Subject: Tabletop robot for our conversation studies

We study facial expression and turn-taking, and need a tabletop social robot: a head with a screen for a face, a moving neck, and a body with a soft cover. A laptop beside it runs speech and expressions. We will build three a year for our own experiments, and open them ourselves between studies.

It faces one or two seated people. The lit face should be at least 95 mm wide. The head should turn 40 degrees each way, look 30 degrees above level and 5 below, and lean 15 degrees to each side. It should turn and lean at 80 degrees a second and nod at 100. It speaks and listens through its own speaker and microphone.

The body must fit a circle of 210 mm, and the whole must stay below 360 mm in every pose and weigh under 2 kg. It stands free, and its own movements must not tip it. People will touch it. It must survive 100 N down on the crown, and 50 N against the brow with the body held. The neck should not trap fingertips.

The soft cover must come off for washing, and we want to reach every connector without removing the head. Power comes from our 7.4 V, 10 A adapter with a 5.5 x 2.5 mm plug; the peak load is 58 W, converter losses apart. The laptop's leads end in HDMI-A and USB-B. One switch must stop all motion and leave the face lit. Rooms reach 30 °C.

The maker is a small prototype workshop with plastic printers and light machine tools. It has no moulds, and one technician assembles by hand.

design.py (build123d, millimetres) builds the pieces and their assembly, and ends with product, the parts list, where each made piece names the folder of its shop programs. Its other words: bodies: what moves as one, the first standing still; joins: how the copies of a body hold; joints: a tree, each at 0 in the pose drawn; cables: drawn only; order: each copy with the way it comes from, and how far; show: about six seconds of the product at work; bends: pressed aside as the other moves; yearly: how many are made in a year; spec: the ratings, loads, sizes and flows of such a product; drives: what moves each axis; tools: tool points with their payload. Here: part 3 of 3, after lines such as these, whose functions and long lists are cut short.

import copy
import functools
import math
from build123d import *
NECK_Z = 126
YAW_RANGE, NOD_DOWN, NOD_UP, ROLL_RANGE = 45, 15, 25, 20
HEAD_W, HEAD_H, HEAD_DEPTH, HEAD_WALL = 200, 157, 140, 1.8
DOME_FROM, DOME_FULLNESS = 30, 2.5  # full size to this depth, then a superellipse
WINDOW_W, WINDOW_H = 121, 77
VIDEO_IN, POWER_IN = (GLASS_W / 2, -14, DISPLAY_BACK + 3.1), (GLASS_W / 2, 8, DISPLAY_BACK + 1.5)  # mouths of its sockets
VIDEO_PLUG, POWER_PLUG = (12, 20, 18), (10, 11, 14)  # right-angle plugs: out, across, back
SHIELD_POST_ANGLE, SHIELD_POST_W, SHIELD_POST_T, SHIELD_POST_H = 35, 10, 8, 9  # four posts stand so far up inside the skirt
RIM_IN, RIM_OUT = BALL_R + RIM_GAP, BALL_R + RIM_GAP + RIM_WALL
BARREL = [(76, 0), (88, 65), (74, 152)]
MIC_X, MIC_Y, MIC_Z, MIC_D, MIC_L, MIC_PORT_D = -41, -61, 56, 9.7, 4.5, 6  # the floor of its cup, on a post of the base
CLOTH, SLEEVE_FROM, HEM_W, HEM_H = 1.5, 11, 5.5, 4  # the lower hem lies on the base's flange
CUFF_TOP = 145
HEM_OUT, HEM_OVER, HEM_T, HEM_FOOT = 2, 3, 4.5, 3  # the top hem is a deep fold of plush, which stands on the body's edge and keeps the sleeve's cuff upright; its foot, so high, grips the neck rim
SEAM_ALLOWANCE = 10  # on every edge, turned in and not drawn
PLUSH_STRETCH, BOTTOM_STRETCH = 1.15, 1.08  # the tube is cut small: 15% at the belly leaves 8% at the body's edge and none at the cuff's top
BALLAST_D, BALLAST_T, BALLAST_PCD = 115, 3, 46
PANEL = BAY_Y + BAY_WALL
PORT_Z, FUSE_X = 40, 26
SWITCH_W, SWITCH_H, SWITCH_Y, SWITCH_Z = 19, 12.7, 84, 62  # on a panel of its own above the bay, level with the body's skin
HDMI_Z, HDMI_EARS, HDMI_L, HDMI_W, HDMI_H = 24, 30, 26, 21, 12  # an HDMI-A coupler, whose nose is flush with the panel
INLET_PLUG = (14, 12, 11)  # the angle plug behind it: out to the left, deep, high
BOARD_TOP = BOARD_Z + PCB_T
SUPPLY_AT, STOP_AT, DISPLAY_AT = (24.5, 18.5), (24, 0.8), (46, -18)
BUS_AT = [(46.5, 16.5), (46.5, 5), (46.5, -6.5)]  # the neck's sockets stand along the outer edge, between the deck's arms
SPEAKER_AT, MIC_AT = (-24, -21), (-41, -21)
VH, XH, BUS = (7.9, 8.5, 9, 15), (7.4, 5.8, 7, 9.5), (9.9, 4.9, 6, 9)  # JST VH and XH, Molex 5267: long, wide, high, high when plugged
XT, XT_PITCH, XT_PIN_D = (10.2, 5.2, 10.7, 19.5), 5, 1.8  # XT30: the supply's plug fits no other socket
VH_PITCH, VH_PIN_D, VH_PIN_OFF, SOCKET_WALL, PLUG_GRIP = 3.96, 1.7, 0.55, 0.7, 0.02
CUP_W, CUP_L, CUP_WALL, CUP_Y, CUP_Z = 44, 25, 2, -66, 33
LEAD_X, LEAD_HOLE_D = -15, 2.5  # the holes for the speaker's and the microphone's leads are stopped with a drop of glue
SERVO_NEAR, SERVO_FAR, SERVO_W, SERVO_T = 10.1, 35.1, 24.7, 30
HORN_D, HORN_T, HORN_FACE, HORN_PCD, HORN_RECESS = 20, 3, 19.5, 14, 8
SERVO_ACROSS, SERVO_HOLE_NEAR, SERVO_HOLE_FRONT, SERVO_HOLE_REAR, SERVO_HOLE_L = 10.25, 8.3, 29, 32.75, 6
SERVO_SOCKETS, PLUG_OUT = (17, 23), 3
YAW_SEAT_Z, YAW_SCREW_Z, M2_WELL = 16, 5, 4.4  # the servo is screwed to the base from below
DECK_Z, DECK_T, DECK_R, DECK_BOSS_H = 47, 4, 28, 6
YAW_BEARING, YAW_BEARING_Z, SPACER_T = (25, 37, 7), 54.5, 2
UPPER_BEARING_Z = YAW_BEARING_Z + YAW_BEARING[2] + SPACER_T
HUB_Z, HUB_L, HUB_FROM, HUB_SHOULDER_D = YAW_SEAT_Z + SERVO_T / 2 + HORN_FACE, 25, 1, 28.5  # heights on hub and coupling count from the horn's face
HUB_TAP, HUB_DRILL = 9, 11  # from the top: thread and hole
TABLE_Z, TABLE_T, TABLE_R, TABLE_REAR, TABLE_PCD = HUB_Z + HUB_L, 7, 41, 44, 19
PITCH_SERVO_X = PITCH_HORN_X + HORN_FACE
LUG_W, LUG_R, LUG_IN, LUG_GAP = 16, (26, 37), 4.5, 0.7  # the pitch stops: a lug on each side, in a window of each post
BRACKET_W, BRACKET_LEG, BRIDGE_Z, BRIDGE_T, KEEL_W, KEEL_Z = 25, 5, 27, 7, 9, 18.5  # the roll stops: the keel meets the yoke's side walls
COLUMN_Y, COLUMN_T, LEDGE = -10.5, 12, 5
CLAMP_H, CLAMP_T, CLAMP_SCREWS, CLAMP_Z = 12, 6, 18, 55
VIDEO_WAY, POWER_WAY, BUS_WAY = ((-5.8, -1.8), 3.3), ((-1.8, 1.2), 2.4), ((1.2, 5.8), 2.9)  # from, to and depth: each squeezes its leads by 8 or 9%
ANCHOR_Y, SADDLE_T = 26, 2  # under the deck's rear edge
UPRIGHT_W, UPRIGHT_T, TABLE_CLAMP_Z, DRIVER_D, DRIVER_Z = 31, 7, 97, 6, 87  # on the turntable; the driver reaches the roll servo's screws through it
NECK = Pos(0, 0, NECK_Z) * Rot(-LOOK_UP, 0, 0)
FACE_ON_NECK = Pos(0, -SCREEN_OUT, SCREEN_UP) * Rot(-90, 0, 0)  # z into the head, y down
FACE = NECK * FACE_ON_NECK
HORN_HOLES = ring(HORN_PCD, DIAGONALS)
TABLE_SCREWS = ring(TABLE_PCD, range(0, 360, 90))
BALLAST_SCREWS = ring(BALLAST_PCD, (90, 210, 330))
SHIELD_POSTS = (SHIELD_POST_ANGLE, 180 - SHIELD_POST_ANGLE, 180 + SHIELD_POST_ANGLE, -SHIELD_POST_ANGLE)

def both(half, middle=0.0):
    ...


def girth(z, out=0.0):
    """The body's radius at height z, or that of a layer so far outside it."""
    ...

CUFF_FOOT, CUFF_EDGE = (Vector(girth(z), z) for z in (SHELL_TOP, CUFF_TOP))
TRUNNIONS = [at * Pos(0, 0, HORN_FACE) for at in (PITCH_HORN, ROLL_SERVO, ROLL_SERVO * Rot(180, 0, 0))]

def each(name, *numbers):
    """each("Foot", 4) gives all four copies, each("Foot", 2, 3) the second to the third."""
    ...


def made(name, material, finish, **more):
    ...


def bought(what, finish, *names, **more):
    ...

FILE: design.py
def tapped(d, pitch, spots, z0, z1):
    return [{"male": False, "d": d, "pitch": pitch, "from": [x, y, z0], "to": [x, y, z1]} for x, y in spots]


def joined(how, host, *copies):
    return [[one, host, how] for some in copies for one in ([some] if isinstance(some, str) else some)]


def place(frame, *point):
    return [round(v, 3) for v in (frame * Pos(*point)).position]


def way(frame, *direction):
    return [round(v, 5) for v in (frame * Pos(*direction)).position - frame.position]


def put(copies, direction, travel):
    return {"put": [copies] if isinstance(copies, str) else copies, "from": direction, "travel": travel}


def put_radially(name):
    return [put(f"{name}-{k}", way(Rot(0, 0, angle), *RIGHT), 12) for k, angle in enumerate(SHIELD_POSTS, 1)]


def group(name, first, *steps):
    return {"group": name, "steps": [{"put": [first] if isinstance(first, str) else first}, *steps]}

def lead(d, finish, *corners):
    """A cable through corners (body, point, radius), each rounded to its radius, or to a little over three diameters."""
    points = [Vector(*p) for _, p, _ in corners]
    ways = [(b - a).normalized() for a, b in zip(points, points[1:])]
    stops = [(corners[0][0], points[0], ways[0])]
    for (body, _, radius), point, into, out in zip(corners[1:], points[1:], ways, ways[1:]):
        back = max(radius, 3.1 * d) * math.tan(math.radians(into.get_angle(out)) / 2)
        stops += [(body, point - into * back, into), (body, point + out * back, out)]
    stops.append((corners[-1][0], points[-1], ways[-1]))
    stops = [stop for stop, before in zip(stops, [None, *stops]) if not before or (stop[1] - before[1]).length > 0.5]
    return {"d": d, "finish": finish, "through": [[body, [round(v, 2) for v in point], [round(v, 4) for v in heading]] for body, point, heading in stops]}


def on(body, *points, frame=Location(), radius=0):
    return [(body, place(frame, *point), radius) for point in points]


def over_yaw(x, off):
    """A lead's way through the deck's anchor, round the free loop and through the turntable's clamp, so far off their seats."""
    low, rear = DECK_Z - SADDLE_T - off, TABLE_REAR + off
    loop = [(x, y + out * off, z - down * off) for y, z, out, down in YAW_LOOP]
    return [*on("body", (x, ANCHOR_Y, low)), *on("body", (x, ANCHOR_Y + CLAMP_H / 2 + 2, low), loop[0], radius=LOOP_R),
            *on("turntable", loop[1], (x, rear, TABLE_CLAMP_Z - CLAMP_H / 2 - 2), radius=LOOP_R), *on("turntable", (x, rear, TABLE_CLAMP_Z))]


UP, DOWN, FRONT, REAR, LEFT, RIGHT = [0, 0, 1], [0, 0, -1], [0, -1, 0], [0, 1, 0], [-1, 0, 0], [1, 0, 0]
HEAD_UP, HEAD_FRONT, HEAD_REAR = way(NECK, *UP), way(NECK, *FRONT), way(NECK, *REAR)
ORANGE, GREY, PLUSH, BLACK = "#e58d4c plastic", "#55585c plastic", "#a9c6b9 fabric", "black plastic"
SERVO = "STS3215 serial bus servo, 7.4 V, 1.9 N m, 345:1, 12-bit magnetic encoder"
DISPLAY = "5-inch 800 x 480 HDMI display module, 5 V 0.5 A"
CASE_THREADS = [t for side, far in ((1, SERVO_HOLE_FRONT), (-1, SERVO_HOLE_REAR))
                for t in tapped(2, 0.4, [(x, y) for x in (SERVO_HOLE_NEAR, far) for y in both(SERVO_ACROSS)], side * SERVO_T / 2, side * (SERVO_T / 2 - SERVO_HOLE_L))]

XT_TOP, VH_TOP, XH_TOP, BUS_TOP = (BOARD_TOP + size[3] for size in (XT, VH, XH, BUS))
PLUG_BACK, PLUG_DOWN = SERVO_T / 2 + PLUG_OUT, SERVO_SOCKETS[1]
(VIDEO_X, VIDEO_Y), (POWER_X, POWER_Y), (BUS_X, BUS_Y) = ((sum(span) / 2, deep / 2) for span, deep in (VIDEO_WAY, POWER_WAY, BUS_WAY))  # the middle of each way
VIDEO_END, POWER_END = (place(FACE_ON_NECK, x + size[0] / 2, y, z + size[2]) for (x, y, z), size in ((VIDEO_IN, VIDEO_PLUG), (POWER_IN, POWER_PLUG)))
NECK_LOOP = [(61, 130), (49, 165)]  # slack for a full nod and lean
YAW_LOOP, LOOP_R = [(57.5, 57, 1, 0.6), (57.5, 75, 1, -0.3)], 15  # (y, z) of its corners, and how they move with a lead's place in the clamps
ANCHOR_Z = DECK_Z - SADDLE_T
OVER_BRIDGE = BRIDGE_Z + BRIDGE_T + 5.5
XH_CORES = [("red plastic", -1.25), (BLACK, 1.25)]
(PLUS, MINUS), (STOP_IN, STOP_OUT) = both(XT_PITCH / 2, SUPPLY_AT[0]), both(VH_PITCH / 2, STOP_AT[0])
SWITCH_TABS = SWITCH_Y - 15
PLUSH_CUT = [5 * math.ceil((size + 2 * SEAM_ALLOWANCE) / 5) for size in (math.pi * BARREL[1][0] / PLUSH_STRETCH - 1, CUFF_TOP + HEM_OVER - SLEEVE_FROM)]
TOP_BAND, TOP_ELASTIC, BOTTOM_ELASTIC = (10 * round(2 * math.pi * r / 10) for r in (CUFF_EDGE.X, RIM_OUT / BOTTOM_STRETCH, girth(SLEEVE_FROM) / BOTTOM_STRETCH))
PLUSH_PANEL = "stretch bobble plush by the metre, stretch at least 30%, cut {} x {}".format(*PLUSH_CUT)

product = {
    "name": "Tabletop social robot with a screen face",
    "yearly": 3,
    "pieces": {
        **made("Face plate", "PLA", ORANGE), **made("Head shell", "PLA", ORANGE), **made("Collar", "PLA", ORANGE), **made("Body shell", "PLA", ORANGE), **made("Base", "PLA", ORANGE),
        **made("Finger shield", "PETG", ORANGE), **made("Speaker cup", "PLA", GREY), **made("Deck", "PETG", GREY), **made("Bearing retainer", "PETG", GREY), **made("Turntable", "PETG", GREY), **made("Pivot post", "PETG", GREY),
        **made("Pitch yoke", "PETG", GREY), **made("Head bracket", "PETG", GREY), **made("Cable clamp", "PETG", GREY), **made("Display carrier", "PETG", GREY),
        **made("Body cover", "PLA", ORANGE), **made("Neck rim", "PLA", ORANGE), **made("Drive post", "PETG", GREY), **made("Bearing spacer", "PETG", GREY), **made("Cable saddle", "PETG", GREY),
        **made("Coupling dog", "aluminium 6061-T6", "aluminium"), **made("Coupling disc", "acetal (POM)", "white plastic"), **made("Torque arm", "stainless spring steel 301", "steel"), **made("Foot", "rubber EPDM", "black rubber"),
        **made("Yaw hub", "aluminium 6061-T6", "aluminium", threads=tapped(3, 0.5, TABLE_SCREWS, HUB_L, HUB_L - HUB_TAP)), **made("Trunnion", "aluminium 6061-T6", "aluminium"),
        **made("Ballast", "mild steel S235", "zinc steel", threads=tapped(3, 0.5, BALLAST_SCREWS, 0, BALLAST_T)),
        **made("Display gasket", "foam", "black foam"), **made("Microphone ring", "foam", "black foam"), **made("Speaker gasket", "foam", "black foam"),
        **made("Servo board", "FR4", "green"), **made("Audio board", "FR4", "green"),
        **bought(PLUSH_PANEL, PLUSH, "Sleeve front", "Sleeve back", material="fabric", grams=22),
        **bought(f"stretch plush binding, stretch at least 30%, 70 wide, folded double, {TOP_BAND} long, with {TOP_ELASTIC} of elastic, stretch at least 60%, in its foot", PLUSH, "Top hem", material="fabric", grams=12),
        **bought(f"plush elastic binding, {BOTTOM_ELASTIC // 2} long", PLUSH, "Bottom hem", material="fabric", grams=1.5),
        **bought(SERVO, BLACK, "Servo case", material="PA6-GF30", grams=52, threads=CASE_THREADS),
        **bought(SERVO, "aluminium", "Servo horn", material="aluminium", grams=3, threads=tapped(3, 0.5, HORN_HOLES, HORN_FACE, HORN_FACE - HORN_T)),
        **bought("idler disc for a bus servo, 20 across, 4 x M3", "aluminium", "Idler disc", material="aluminium", grams=2, threads=tapped(3, 0.5, HORN_HOLES, -HORN_FACE, HORN_T - HORN_FACE)),
        **bought("BEARING 6805", "steel", "Yaw bearing outer", "Yaw bearing inner"),
        **bought("BEARING 625", "steel", "Pitch bearing outer", "Pitch bearing inner"),
        **bought("flanged ball bearing F6704ZZ, 20 x 27 x 4", "steel", "Neck bearing outer", "Neck bearing inner", material="steel", grams=3),
        **bought("circlip DIN 471 25 x 1.2", "blackened steel", "Circlip", material="spring steel", grams=2, flexible=True),
        **bought(DISPLAY, BLACK, "Display frame", material="PC", grams=35),
        **bought(DISPLAY, "#9fd6ea plastic", "Display panel", material="glass", grams=50),
        **bought(DISPLAY, "#1c3f8f plastic", "Display board", material="FR4", grams=35),
        **bought("right-angle HDMI-A plug", BLACK, "Video plug", material="PVC", grams=6),
        **bought("left-angle HDMI-A plug", BLACK, "Inlet plug", material="PVC", grams=6),
        **bought("right-angle micro-USB plug", BLACK, "Power plug", material="PVC", grams=2),
        **bought("HDMI-A panel coupler, socket to socket", BLACK, "Video socket", material="PVC", grams=10, threads=tapped(3, 0.5, [(x, 0) for x in both(HDMI_EARS / 2)], 0, -6)),
        **bought("USB-B socket, right-angle", "steel", "USB socket", material="brass", grams=3),
        **bought("XT30 board connector, upright, 15 A", "yellow plastic", "XT socket", material="PA6", grams=0.9),
        **bought("XT30 cable plug, 15 A", "yellow plastic", "XT plug", material="PA6", grams=1),
        **bought("JST VH 2-pin socket, 10 A", "white plastic", "VH socket", material="PA6", grams=0.6),
        **bought("JST VH 2-pin plug, 10 A", "white plastic", "VH plug", material="PA6", grams=0.7),
        **bought("JST XH 2-pin socket, 3 A", "white plastic", "XH socket", material="PA6", grams=0.2),
        **bought("JST XH 2-pin plug, 3 A", "white plastic", "XH plug", material="PA6", grams=0.2),
        **bought("Molex 5267 3-pin socket, 3 A", "white plastic", "Bus socket", material="PA6", grams=0.3),
        **bought("Molex 5264 3-pin plug, 3 A", "white plastic", "Bus plug", material="PA6", grams=0.3),
        **bought("high-current DC panel jack 5.5 x 2.5, 11 A", "steel", "Power jack", material="brass", grams=5, threads=[{"male": True, "d": 8, "pitch": 1, "from": [0, 0, 0], "to": [0, 0, -8]}]),
        **bought("ISO4035 M8x1", "steel", "Jack nut"),
        **bought("SWITCH rocker", BLACK, "Stop switch"),  # rated 10 A
        **bought("panel fuse holder with fuse 5 x 20, T 4 A", BLACK, "Fuse holder", material="PA6", grams=6, threads=[{"male": True, "d": 12, "pitch": 1, "from": [0, 0, 0], "to": [0, 0, -10]}]),
        **bought("ISO4035 M12x1", "steel", "Fuse nut"),
        **bought("speaker 40 mm, 8 ohm, 3 W", BLACK, "Speaker", material="steel", grams=30),
        **bought("electret microphone 9.7 mm", "aluminium", "Microphone", material="aluminium", grams=1),
        **bought("INSERT M2.5x4", "brass", "Board insert", "Speaker insert", "Clamp insert", "Rim insert", "Carrier insert"),
        **bought("INSERT M3x4", "brass", "Cup insert", "Deck insert", "Turntable insert", "Shield insert", "Collar insert", "Shell insert", "Tab insert", "Neck insert", "Mount insert"),
        **bought("INSERT M5x9.5", "brass", "Pivot insert"),
        **bought("ISO4762 M2x5", "blackened steel", "Pitch servo screw"),
        **bought("ISO4762 M2x8", "blackened steel", "Roll servo screw"),
        **bought("ISO4762 M2x16", "blackened steel", "Yaw servo screw"),
        **bought("ISO4762 M2.5x6", "blackened steel", "Board screw", "Speaker screw"),
        **bought("ISO4762 M2.5x8", "blackened steel", "Rim screw"),
        **bought("ISO4762 M2.5x10", "blackened steel", "Window screw", "Clamp screw"),
        **bought("ISO4762 M2.5x12", "blackened steel", "Anchor screw"),
        **bought("ISO4032 M3", "blackened steel", "Stop nut"),
        **bought("ISO4762 M3x8", "blackened steel", "Cup screw"),
        **bought("ISO4762 M3x10", "blackened steel", "Deck screw", "Post screw", "Stop screw", "Collar screw"),
        **bought("ISO4762 M3x12", "blackened steel", "Table screw"),
        **bought("ISO4762 M3x16", "blackened steel", "Mount screw", "Bracket screw"),
        **bought("ISO4762 M5x12", "blackened steel", "Pivot screw"),
        **bought("ISO7380 M3x6", "blackened steel", "Shield screw", "Retainer screw", "Tab screw", "Neck screw", "Dog screw", "Arm screw"),
        **bought("ISO7380 M3x8", "blackened steel", "Ballast screw", "Shell screw", "Socket screw"),
        **bought("ISO7380 M3x14", "blackened steel", "Yoke screw"),
    },
    "bodies": {
        "body": ["Base-1"],
        "turntable": ["Turntable-1", "Yaw hub-1", "Circlip-1", *each("Yaw bearing inner", 2), *each("Table screw", 4), *each("Turntable insert", 6), "Stop screw-1", "Stop nut-1",
                      "Servo horn-1", "Coupling dog-1", *each("Dog screw", 4), "Coupling disc-1", "Servo case-2", "Bus plug-5", "Torque arm-1", *each("Pitch servo screw", 4), *each("Arm screw", 2),
                      "Pivot post-1", "Drive post-1", *each("Post screw", 4), "Pitch bearing outer-1", "Neck bearing outer-1",
                      "Cable clamp-1", *each("Clamp insert", 2), *each("Clamp screw", 2), "Finger shield-1", *each("Shield insert", 4), *each("Shield screw", 4)],
        "yoke": ["Pitch yoke-1", "Servo horn-2", "Trunnion-1", "Neck bearing inner-1", *each("Yoke screw", 4), "Pivot insert-1", "Pivot screw-1", "Pitch bearing inner-1",
                 "Servo case-3", "Bus plug-6", *each("Roll servo screw", 4), *each("Neck bearing outer", 2, 3)],
        "head": ["Head bracket-1", "Servo horn-3", "Idler disc-1", *each("Trunnion", 2, 3), *each("Neck bearing inner", 2, 3), *each("Bracket screw", 8),
                 "Cable clamp-2", *each("Clamp insert", 3, 4), *each("Clamp screw", 3, 4), "Collar-1", *each("Collar insert", 2), *each("Collar screw", 2), "Head shell-1",
                 *each("Mount insert", 4), *each("Mount screw", 4), *each("Rim insert", 4), *each("Rim screw", 4), "Face plate-1", *each("Window screw", 4), "Display frame-1", "Display panel-1",
                 "Display board-1", "Display gasket-1", "Display carrier-1", *each("Carrier insert", 4), "Video plug-1", "Power plug-1"],
    },
    "joins": [
        *joined("glue", "Base-1", each("Foot", 4)),
        *joined("press", "Base-1", each("Board insert", 8), each("Cup insert", 2), "Microphone ring-1"),
        *joined("press", "Video socket-1", "Inlet plug-1"),
        *joined("glue", "Speaker-1", "Speaker gasket-1"),
        *joined("snap", "Base-1", "Stop switch-1"),
        *joined("solder", "Servo board-1", "USB socket-1", "XT socket-1", "VH socket-1", "XH socket-1", each("Bus socket", 3)),
        *joined("solder", "Audio board-1", "USB socket-2", each("XH socket", 2, 3)),
        *[[f"{kind} plug-{k}", f"{kind} socket-{k}", "press"] for kind, count in (("XT", 1), ("VH", 1), ("XH", 3), ("Bus", 3)) for k in range(1, count + 1)],
        *[[f"Bus plug-{k + 3}", f"Servo case-{k}", "press"] for k in (1, 2, 3)],
        *joined("press", "Speaker cup-1", each("Speaker insert", 4)),
        *joined("press", "Deck-1", each("Deck insert", 7), each("Clamp insert", 5, 6), each("Yaw bearing outer", 2)),
        *joined("press", "Yaw hub-1", each("Yaw bearing inner", 2)),
        *joined("press", "Turntable-1", each("Turntable insert", 6), each("Clamp insert", 2), each("Shield insert", 4)),
        *joined("press", "Pivot post-1", "Pitch bearing outer-1"),
        *joined("press", "Drive post-1", "Neck bearing outer-1"),
        *joined("press", "Pitch yoke-1", "Pivot insert-1", each("Neck bearing outer", 2, 3)),
        *[[f"Neck bearing inner-{k}", f"Trunnion-{k}", "press"] for k in (1, 2, 3)],
        *joined("press", "Head bracket-1", each("Clamp insert", 3, 4), each("Collar insert", 2)),
        *joined("press", "Body shell-1", each("Shell insert", 3, 4), each("Tab insert", 2)),
        *joined("press", "Body cover-1", each("Shell insert", 2)),
        *joined("press", "Neck rim-1", each("Neck insert", 4)),
        *joined("press", "Microphone ring-1", "Microphone-1"),
        *joined("press", "Head shell-1", each("Mount insert", 4), each("Rim insert", 4)),
        *joined("press", "Display carrier-1", each("Carrier insert", 4)),
        *joined("glue", "Display carrier-1", "Display gasket-1"),
        *joined("press", "Display board-1", "Video plug-1", "Power plug-1"),
        *joined("sew", "Sleeve front-1", "Sleeve back-1", "Top hem-1", "Bottom hem-1"),
        *joined("sew", "Sleeve back-1", "Top hem-1", "Bottom hem-2"),
        *joined("press", "Neck rim-1", "Top hem-1"),
    ],
    "joints": [
        {"name": "yaw", "type": "hinge", "on": "body", "moves": "turntable", "at": [0, 0, UPPER_BEARING_Z - SPACER_T / 2], "axis": UP, "range": [-YAW_RANGE, YAW_RANGE]},
        {"name": "pitch", "type": "hinge", "on": "turntable", "moves": "yoke", "at": [0, 0, NECK_Z], "axis": LEFT, "range": [-NOD_DOWN, NOD_UP]},
        {"name": "roll", "type": "hinge", "on": "yoke", "moves": "head", "at": [0, 0, NECK_Z], "axis": HEAD_REAR, "range": [-ROLL_RANGE, ROLL_RANGE]},
    ],
    # The head meets no rigid piece of the body in any pose. Held level, its chin just clears the plush; below that, and at the ends of its ranges, it brushes the sleeve's free cuff aside.
    "bends": [[soft, chin] for soft in ("Top hem-1", "Sleeve front-1") for chin in ("Head shell-1", "Face plate-1", "Rim screw-4")] + [["Sleeve back-1", "Head shell-1"]],
    # The speeds are the controller's limits; unloaded, the servos turn 270 degrees a second.
    "drives": [{"joint": joint, "by": [f"Servo case-{k}", f"Servo horn-{k}"], "rated": 0.5, "peak": 1.9, "speed": speed, "brake": False}
               for k, joint, speed in ((1, "yaw", 90), (2, "pitch", 120), (3, "roll", 90))],
    "tools": [{"on": "Display panel-1", "at": place(FACE, 0, 0, 0), "payload_kg": 0}],
    # Rails
    #   7.4 V, 10 A: outside adapter, which limits its own current > 11 A power jack > T 4 A fuse > XT30 on servo board J2, in 0.75 mm2 wire. All loads take 2.4 A at their ratings.
    #     The adapter's limit is 2.5 times the fuse's rating, and blows it in seconds. The time lag rides out the peak of 7.9 A, which the servos' overload cut-out ends in 2 s.
    #   Guard: of two P-channel switches behind J2, Q1 blocks a reversed supply and Q2 one over 8.3 V, both up to 24 V. Everything else lies behind them.
    #   Servo rail, 7.4 V, 7.5 A: guard > stop switch on J3, a JST VH > a 3 A fuse each (F1 to F3) > J4 roll, J5 pitch, J6 yaw. A servo draws 2.5 A at stall, through its own 3 A lead; all three may stall at once.
    #   5 V, 2 A: 1 A fuse (F4) and step-down module on the servo board, ahead of the stop switch > the serial bridge, and J7 > display, 0.5 A.
    #   USB 5 V, 0.5 A: the laptop feeds the audio board; the servo board takes only data from its USB socket.
    # Signals
    #   Each servo holds its own driver and encoder, and talks over the third wire of its lead. There are no brakes or fans.
    #   Video: panel coupler > a slim lead with an angle plug at each end > display. Speaker: audio board J2. Microphone: audio board J3.
    # Across the yaw joint four leads hang in a free loop, 68 long between the two clamps' mouths, whose distance is 50 to 58. Over the whole range it stays clear of the rear bay and bends no tighter than R 14; no plug or crimp feels it.
    "cables": [
        lead(1.8, "red plastic", *on("body", (3.2, 50.5, PORT_Z), (11, 50.5, PORT_Z), (18, 42, 33.6), (FUSE_X, 42, 33.6))),
        lead(1.8, "red plastic", *on("body", (FUSE_X, 30, PORT_Z), (FUSE_X, 26, PORT_Z), (36, 22, 44), (34, 7, 44), (PLUS, 7, 43), (PLUS, SUPPLY_AT[1], 42), (PLUS, SUPPLY_AT[1], XT_TOP))),
        lead(1.8, BLACK, *on("body", (0, 51.5, PORT_Z - 3.2), (6, 51.5, 32), (13, 51.5, 32), (18, 38, 28), (35, 28, 28), (40, SUPPLY_AT[1], 42), (MINUS, SUPPLY_AT[1], 42), (MINUS, SUPPLY_AT[1], XT_TOP))),
        lead(1.8, "red plastic", *on("body", (STOP_OUT, STOP_AT[1], VH_TOP), (STOP_OUT, STOP_AT[1], 38), (44, STOP_AT[1], 38), (44, 14, 43.5), (46.5, 36, 43.5), (46.5, 58, 57), (30, SWITCH_TABS, SWITCH_Z), (3.9, SWITCH_TABS, SWITCH_Z))),
        lead(1.8, "red plastic", *on("body", (STOP_IN, STOP_AT[1], VH_TOP), (STOP_IN, STOP_AT[1], 41), (41.5, STOP_AT[1], 41), (41.5, 14, 43.5), (44, 36, 43.5), (44, 56, 53.5), (30, SWITCH_TABS, 53.5), (-3.5, SWITCH_TABS, 53.5),
                                     (-3.5, SWITCH_TABS, SWITCH_Z - 2.4))),
        lead(1.6, BLACK, *on("body", (*BUS_AT[2], BUS_TOP), (*BUS_AT[2], 34), (16, -6.5, 34), (16, 2, 22), (16, 17, 22), (6, 17, 19), (3, 2, 8), (0, -PLUG_DOWN, 8), (0, -PLUG_DOWN, YAW_SEAT_Z - PLUG_OUT))),
        lead(1.6, BLACK, *on("body", (*BUS_AT[1], BUS_TOP), (*BUS_AT[1], 33), (34, 11, 33), (16, 12.5, 35), (BUS_X, 15, ANCHOR_Z - 1.5 * BUS_Y)), *over_yaw(BUS_X, 1.5 * BUS_Y),
             *on("turntable", (BUS_X, TABLE_REAR + 1.5 * BUS_Y, 110), (27, 43, 110), (42, 15.5, 100), (71, 15.5, 100), (71, 0, NECK_Z - PLUG_DOWN), (PITCH_SERVO_X + PLUG_BACK, 0, NECK_Z - PLUG_DOWN))),
        lead(1.6, BLACK, *on("body", (*BUS_AT[0], BUS_TOP), (*BUS_AT[0], 33), (34, 13.5, 35), (16, 13, 38), (BUS_X, 13, ANCHOR_Z - BUS_Y / 2)), *over_yaw(BUS_X, BUS_Y / 2),
             *on("turntable", (BUS_X, TABLE_REAR + BUS_Y / 2, 119), (16, 38, 119), (15, 32, 100)),
             *on("yoke", (0, 33, -PLUG_DOWN), (0, PLUG_BACK, -PLUG_DOWN), frame=NECK)),
        lead(3.6, BLACK, *on("body", (-INLET_PLUG[0], PANEL - HDMI_L - INLET_PLUG[1] / 2, HDMI_Z), (-31, PANEL - HDMI_L - INLET_PLUG[1] / 2, HDMI_Z), (-31, 12.6, 40), (VIDEO_X, 12.6, ANCHOR_Z - VIDEO_Y)), *over_yaw(VIDEO_X, VIDEO_Y),
             *on("turntable", (VIDEO_X, TABLE_REAR + VIDEO_Y, 106), *[(VIDEO_X, y, z) for y, z in NECK_LOOP]),
             *on("head", (VIDEO_X, COLUMN_Y + VIDEO_Y, OVER_BRIDGE), (VIDEO_X, COLUMN_Y + VIDEO_Y, 68), (VIDEO_X, COLUMN_Y + 3, 84), (32, COLUMN_Y + 3, 84), (32, -8, 146), (VIDEO_END[0], -8, 146),
                 (VIDEO_END[0], -8, VIDEO_END[2]), VIDEO_END, frame=NECK)),
        lead(2.6, BLACK, *on("body", (*DISPLAY_AT, XH_TOP), (*DISPLAY_AT, 41), (34, -3, 35), (32, 9, 29), (15, 13, 27.5), (POWER_X, 13, 27.5), (POWER_X, 13, ANCHOR_Z - POWER_Y)), *over_yaw(POWER_X, POWER_Y),
             *on("turntable", (POWER_X, TABLE_REAR + POWER_Y, 106), *[(POWER_X, y, z) for y, z in NECK_LOOP]),
             *on("head", (POWER_X, COLUMN_Y + POWER_Y, OVER_BRIDGE), (POWER_X, COLUMN_Y + POWER_Y, 68), (POWER_X, COLUMN_Y + 2.5, 79), (38, COLUMN_Y + 2.5, 79), (38, -20, 134), (57, -22, 134),
                 (POWER_END[0], -22, POWER_END[2]), POWER_END, frame=NECK)),
        *[lead(1.1, finish, *on("body", (SPEAKER_AT[0] + x, SPEAKER_AT[1], XH_TOP), (SPEAKER_AT[0] + x, SPEAKER_AT[1], CUP_Z - x / 2), (LEAD_X, -33, CUP_Z - x / 2), (LEAD_X, CUP_Y + 7, CUP_Z - x / 2)))
          for finish, x in XH_CORES],
        *[lead(1.1, finish, *on("body", (MIC_AT[0] + x, MIC_AT[1], XH_TOP), (MIC_AT[0] + x, MIC_AT[1], 36), (MIC_X + x, -44, 36), (MIC_X + x / 2, -46, MIC_Z), (MIC_X + x / 2, MIC_Y, MIC_Z)))
          for finish, x in XH_CORES],
    ],
    # The neck lifts off its coupling once its four leads are unplugged and the four deck screws are out; the yaw servo then comes out by its four screws under the base.
    # The face comes off with its four rim screws, and the inlet's fuse is changed in the rear bay.
    "order": [
        {"put": ["Base-1"]},
        put(each("Board insert", 8) + each("Cup insert", 2), UP, 10), put(each("Foot", 4), DOWN, 10),
        put("Ballast-1", UP, 75), put(each("Ballast screw", 3), DOWN, 12),
        group("servo board", "Servo board-1", put(["USB socket-1", "XT socket-1", "VH socket-1", "XH socket-1", *each("Bus socket", 3)], UP, 10)),
        group("audio board", "Audio board-1", put(["USB socket-2", *each("XH socket", 2, 3)], UP, 10)),
        {"put": ["@servo board"], "path": [[0, -3.5, 0], [0, 0, 65]]}, {"put": ["@audio board"], "path": [[0, -3.5, 0], [0, 0, 65]]},
        put(each("Board screw", 8), UP, 12),
        {"put": ["Video socket-1"], "path": [[0, -4, 0], [0, 0, 60]]}, put(each("Socket screw", 2), REAR, 30),
        put(["Power jack-1", "Stop switch-1", "Fuse holder-1"], REAR, 60), put(["Jack nut-1", "Fuse nut-1"], FRONT, 32),
        group("speaker", "Speaker cup-1", put(each("Speaker insert", 4), FRONT, 10), put("Speaker-1", FRONT, 25), put(each("Speaker screw", 4), FRONT, 12), put("Speaker gasket-1", FRONT, 10)),
        put("@speaker", UP, 65), put(each("Cup screw", 2), UP, 45),
        put("Microphone ring-1", FRONT, 15), put("Microphone-1", FRONT, 15),
        put(["XT plug-1", "VH plug-1", *each("XH plug", 2, 3)], UP, 40),
        group("yaw servo", ["Servo case-1", "Servo horn-1"], put("Coupling dog-1", UP, 10), put(each("Dog screw", 4), UP, 15), put("Bus plug-4", DOWN, 12)),
        put("@yaw servo", UP, 65), put(each("Yaw servo screw", 4), DOWN, 20), put(["Coupling disc-1", "Bus plug-3"], UP, 20),
        group("yaw hub", "Yaw hub-1", put(["Yaw bearing inner-2", "Yaw bearing outer-2"], DOWN, 25), put("Bearing spacer-1", DOWN, 20),
              put(["Yaw bearing inner-1", "Yaw bearing outer-1"], DOWN, 20), put("Circlip-1", DOWN, 10)),
        group("turntable", "Turntable-1", put(each("Turntable insert", 6), UP, 10), put(each("Clamp insert", 2), REAR, 10), *put_radially("Shield insert"),
              put("Stop screw-1", DOWN, 10), put("Stop nut-1", UP, 10)),
        *[group(f"trunnion {k}", f"Trunnion-{k}", put([f"Neck bearing inner-{k}", f"Neck bearing outer-{k}"], way(at, *DOWN), 10)) for k, at in enumerate(TRUNNIONS, 1)],
        group("drive post", "Drive post-1", put("@trunnion 1", LEFT, 12)),
        group("yoke", "Pitch yoke-1", put("Pivot insert-1", LEFT, 12)),
        group("post", "Pivot post-1", put(["Pitch bearing outer-1", "Pitch bearing inner-1"], RIGHT, 15)),
        group("roll servo", ["Servo case-3", "Servo horn-3"], put("Idler disc-1", HEAD_REAR, 10)),
        group("pitch servo", ["Servo case-2", "Servo horn-2"], put("Torque arm-1", LEFT, 40), put(each("Pitch servo screw", 4), LEFT, 12), put("Bus plug-5", RIGHT, 12)),
        group("bracket", "Head bracket-1", put(each("Clamp insert", 3, 4), HEAD_REAR, 10), put(each("Collar insert", 2), HEAD_FRONT, 10)),
        # The neck is built with its four leads, whose lower plugs hang free. The torque arm's foot and the roll servo are screwed down after their horns, wherever these have put them.
        group("neck", "Deck-1", put(each("Deck insert", 7), UP, 10), put(each("Clamp insert", 5, 6), DOWN, 10),
              put("@yaw hub", UP, 30), put("Bearing retainer-1", UP, 15), put(each("Retainer screw", 3), UP, 12),
              put("@turntable", UP, 15), put(each("Table screw", 4), UP, 20),
              put("@drive post", UP, 60), put(each("Post screw", 3, 4), UP, 60), put("@pitch servo", RIGHT, 45),
              {"put": ["@yoke"], "path": [[-8, 0, 0], [0, 0, 65]]}, {"put": each("Yoke screw", 4), "path": [[-17, 0, 0], way(NECK, 0, 0, 40)]},
              {"put": ["@post"], "path": [[-LUG_IN - 0.5, 0, 0], [0, 0, 70]]}, put(each("Post screw", 2), UP, 60), put("Pivot screw-1", LEFT, 20), put(each("Arm screw", 2), UP, 60),
              put("@roll servo", HEAD_UP, 65), put("@trunnion 2", HEAD_FRONT, 12), put("@trunnion 3", HEAD_REAR, 12),
              put("@bracket", HEAD_UP, 40), put(each("Bracket screw", 4), HEAD_FRONT, 20), put(each("Bracket screw", 5, 8), HEAD_REAR, 20),
              put(each("Roll servo screw", 2), HEAD_FRONT, 18), put(each("Roll servo screw", 3, 4), HEAD_REAR, 45), {"put": ["Bus plug-6"], "path": [way(NECK, 0, 21, 0), [-22, 0, 0], [0, 20, 0], [0, 0, 70]]},
              # The leads are laid in the open clamps, by marks that give each loop its length; the display's two plugs pass through the shield's throat and the collar's slot.
              put("Cable clamp-1", REAR, 15), put(each("Clamp screw", 2), REAR, 15), put("Cable clamp-2", HEAD_REAR, 15), put(each("Clamp screw", 3, 4), HEAD_REAR, 15),
              put("Cable saddle-1", DOWN, 10), put("Cable clamp-3", DOWN, 10), put(each("Anchor screw", 2), DOWN, 15),
              {"put": ["Finger shield-1"], "path": [[0, 0, SHIELD_POST_H + 1], [2, 0, 0], [0, 0, 170]]}, *put_radially("Shield screw"),
              put("Collar-1", HEAD_UP, 135), put(each("Collar screw", 2), HEAD_FRONT, 15)),
        # With the servo centred and the turntable facing front, the hub's slot drops on the coupling's tongue.
        put("@neck", UP, 65), put(each("Deck screw", 4), DOWN, 60),
        {"put": [*each("Bus plug", 2), "XH plug-1"], "path": [[0, 0, 10], [40, 0, 0]]},
        {"put": ["Inlet plug-1"], "path": [[0, -9, 0], [0, 0, 4], [-28, 0, 0], [0, -20, 0], [-60, 0, 0]]},
        group("shell", "Body shell-1", put(each("Shell insert", 3, 4), DOWN, 10), put("Tab insert-1", LEFT, 10), put("Tab insert-2", RIGHT, 10)),
        group("cover", "Body cover-1", put(each("Shell insert", 2), DOWN, 10)),
        group("rim", "Neck rim-1", *put_radially("Neck insert")),
        # Three shims between rim and collar keep the gap even while the halves are screwed tight.
        put("@shell", FRONT, 100), put("@cover", REAR, 100), put("@rim", UP, 160), *put_radially("Neck screw"),
        put(each("Shell screw", 4), DOWN, 12), put("Tab screw-1", LEFT, 12), put("Tab screw-2", RIGHT, 12),
        put("Top hem-1", UP, 150), put("Sleeve front-1", FRONT, 100), put("Sleeve back-1", REAR, 100), put("Bottom hem-1", FRONT, 100), put("Bottom hem-2", REAR, 100),
        group("head shell", "Head shell-1", put(each("Mount insert", 4) + each("Rim insert", 4), HEAD_FRONT, 10)),
        put("@head shell", HEAD_UP, 130), put(each("Mount screw", 4), HEAD_FRONT, 70),
        group("carrier", "Display carrier-1", put(each("Carrier insert", 4), HEAD_FRONT, 10), put("Display gasket-1", HEAD_FRONT, 10)),
        # The display's leads have a loop in the head, so that they are plugged in while the face is held 80 before it.
        group("face", "Face plate-1", put(["Display frame-1", "Display panel-1", "Display board-1"], HEAD_REAR, 15), put("@carrier", HEAD_REAR, 15), put(each("Window screw", 4), HEAD_FRONT, 15),
              put(["Video plug-1", "Power plug-1"], RIGHT, 10)),
        put("@face", HEAD_FRONT, 80), put(each("Rim screw", 4), HEAD_FRONT, 15),
    ],
    "show": [
        {"light": True, "seconds": 0.4},
        {"move": {"yaw": -35, "pitch": 4}, "seconds": 0.8}, {"move": {"pitch": -8}, "seconds": 0.35}, {"move": {"pitch": 10}, "seconds": 0.35}, {"move": {"pitch": -8}, "seconds": 0.35},
        {"move": {"yaw": 35, "pitch": 5}, "seconds": 1.2}, {"move": {"roll": 15}, "seconds": 0.6},
        {"move": {"yaw": 0, "pitch": 18, "roll": -12}, "seconds": 1.1}, {"move": {"pitch": 0, "roll": 0}, "seconds": 0.8},
    ],
    "spec": {"grams": 1550,
             "size": [204, None, 318], "volts": 7.4, "watts": 58,
             "loads": [{"on": "Head shell-1", "newtons": 100, "way": DOWN, "at": place(FACE, 0, -HEAD_H / 2, DOME_FROM)},  # a hand leans on the crown
                       {"on": "Face plate-1", "newtons": 50, "way": HEAD_REAR, "at": place(FACE, 0, -WINDOW_H / 2 - 20, 0)}]},  # or pushes the brow, with the body held
}
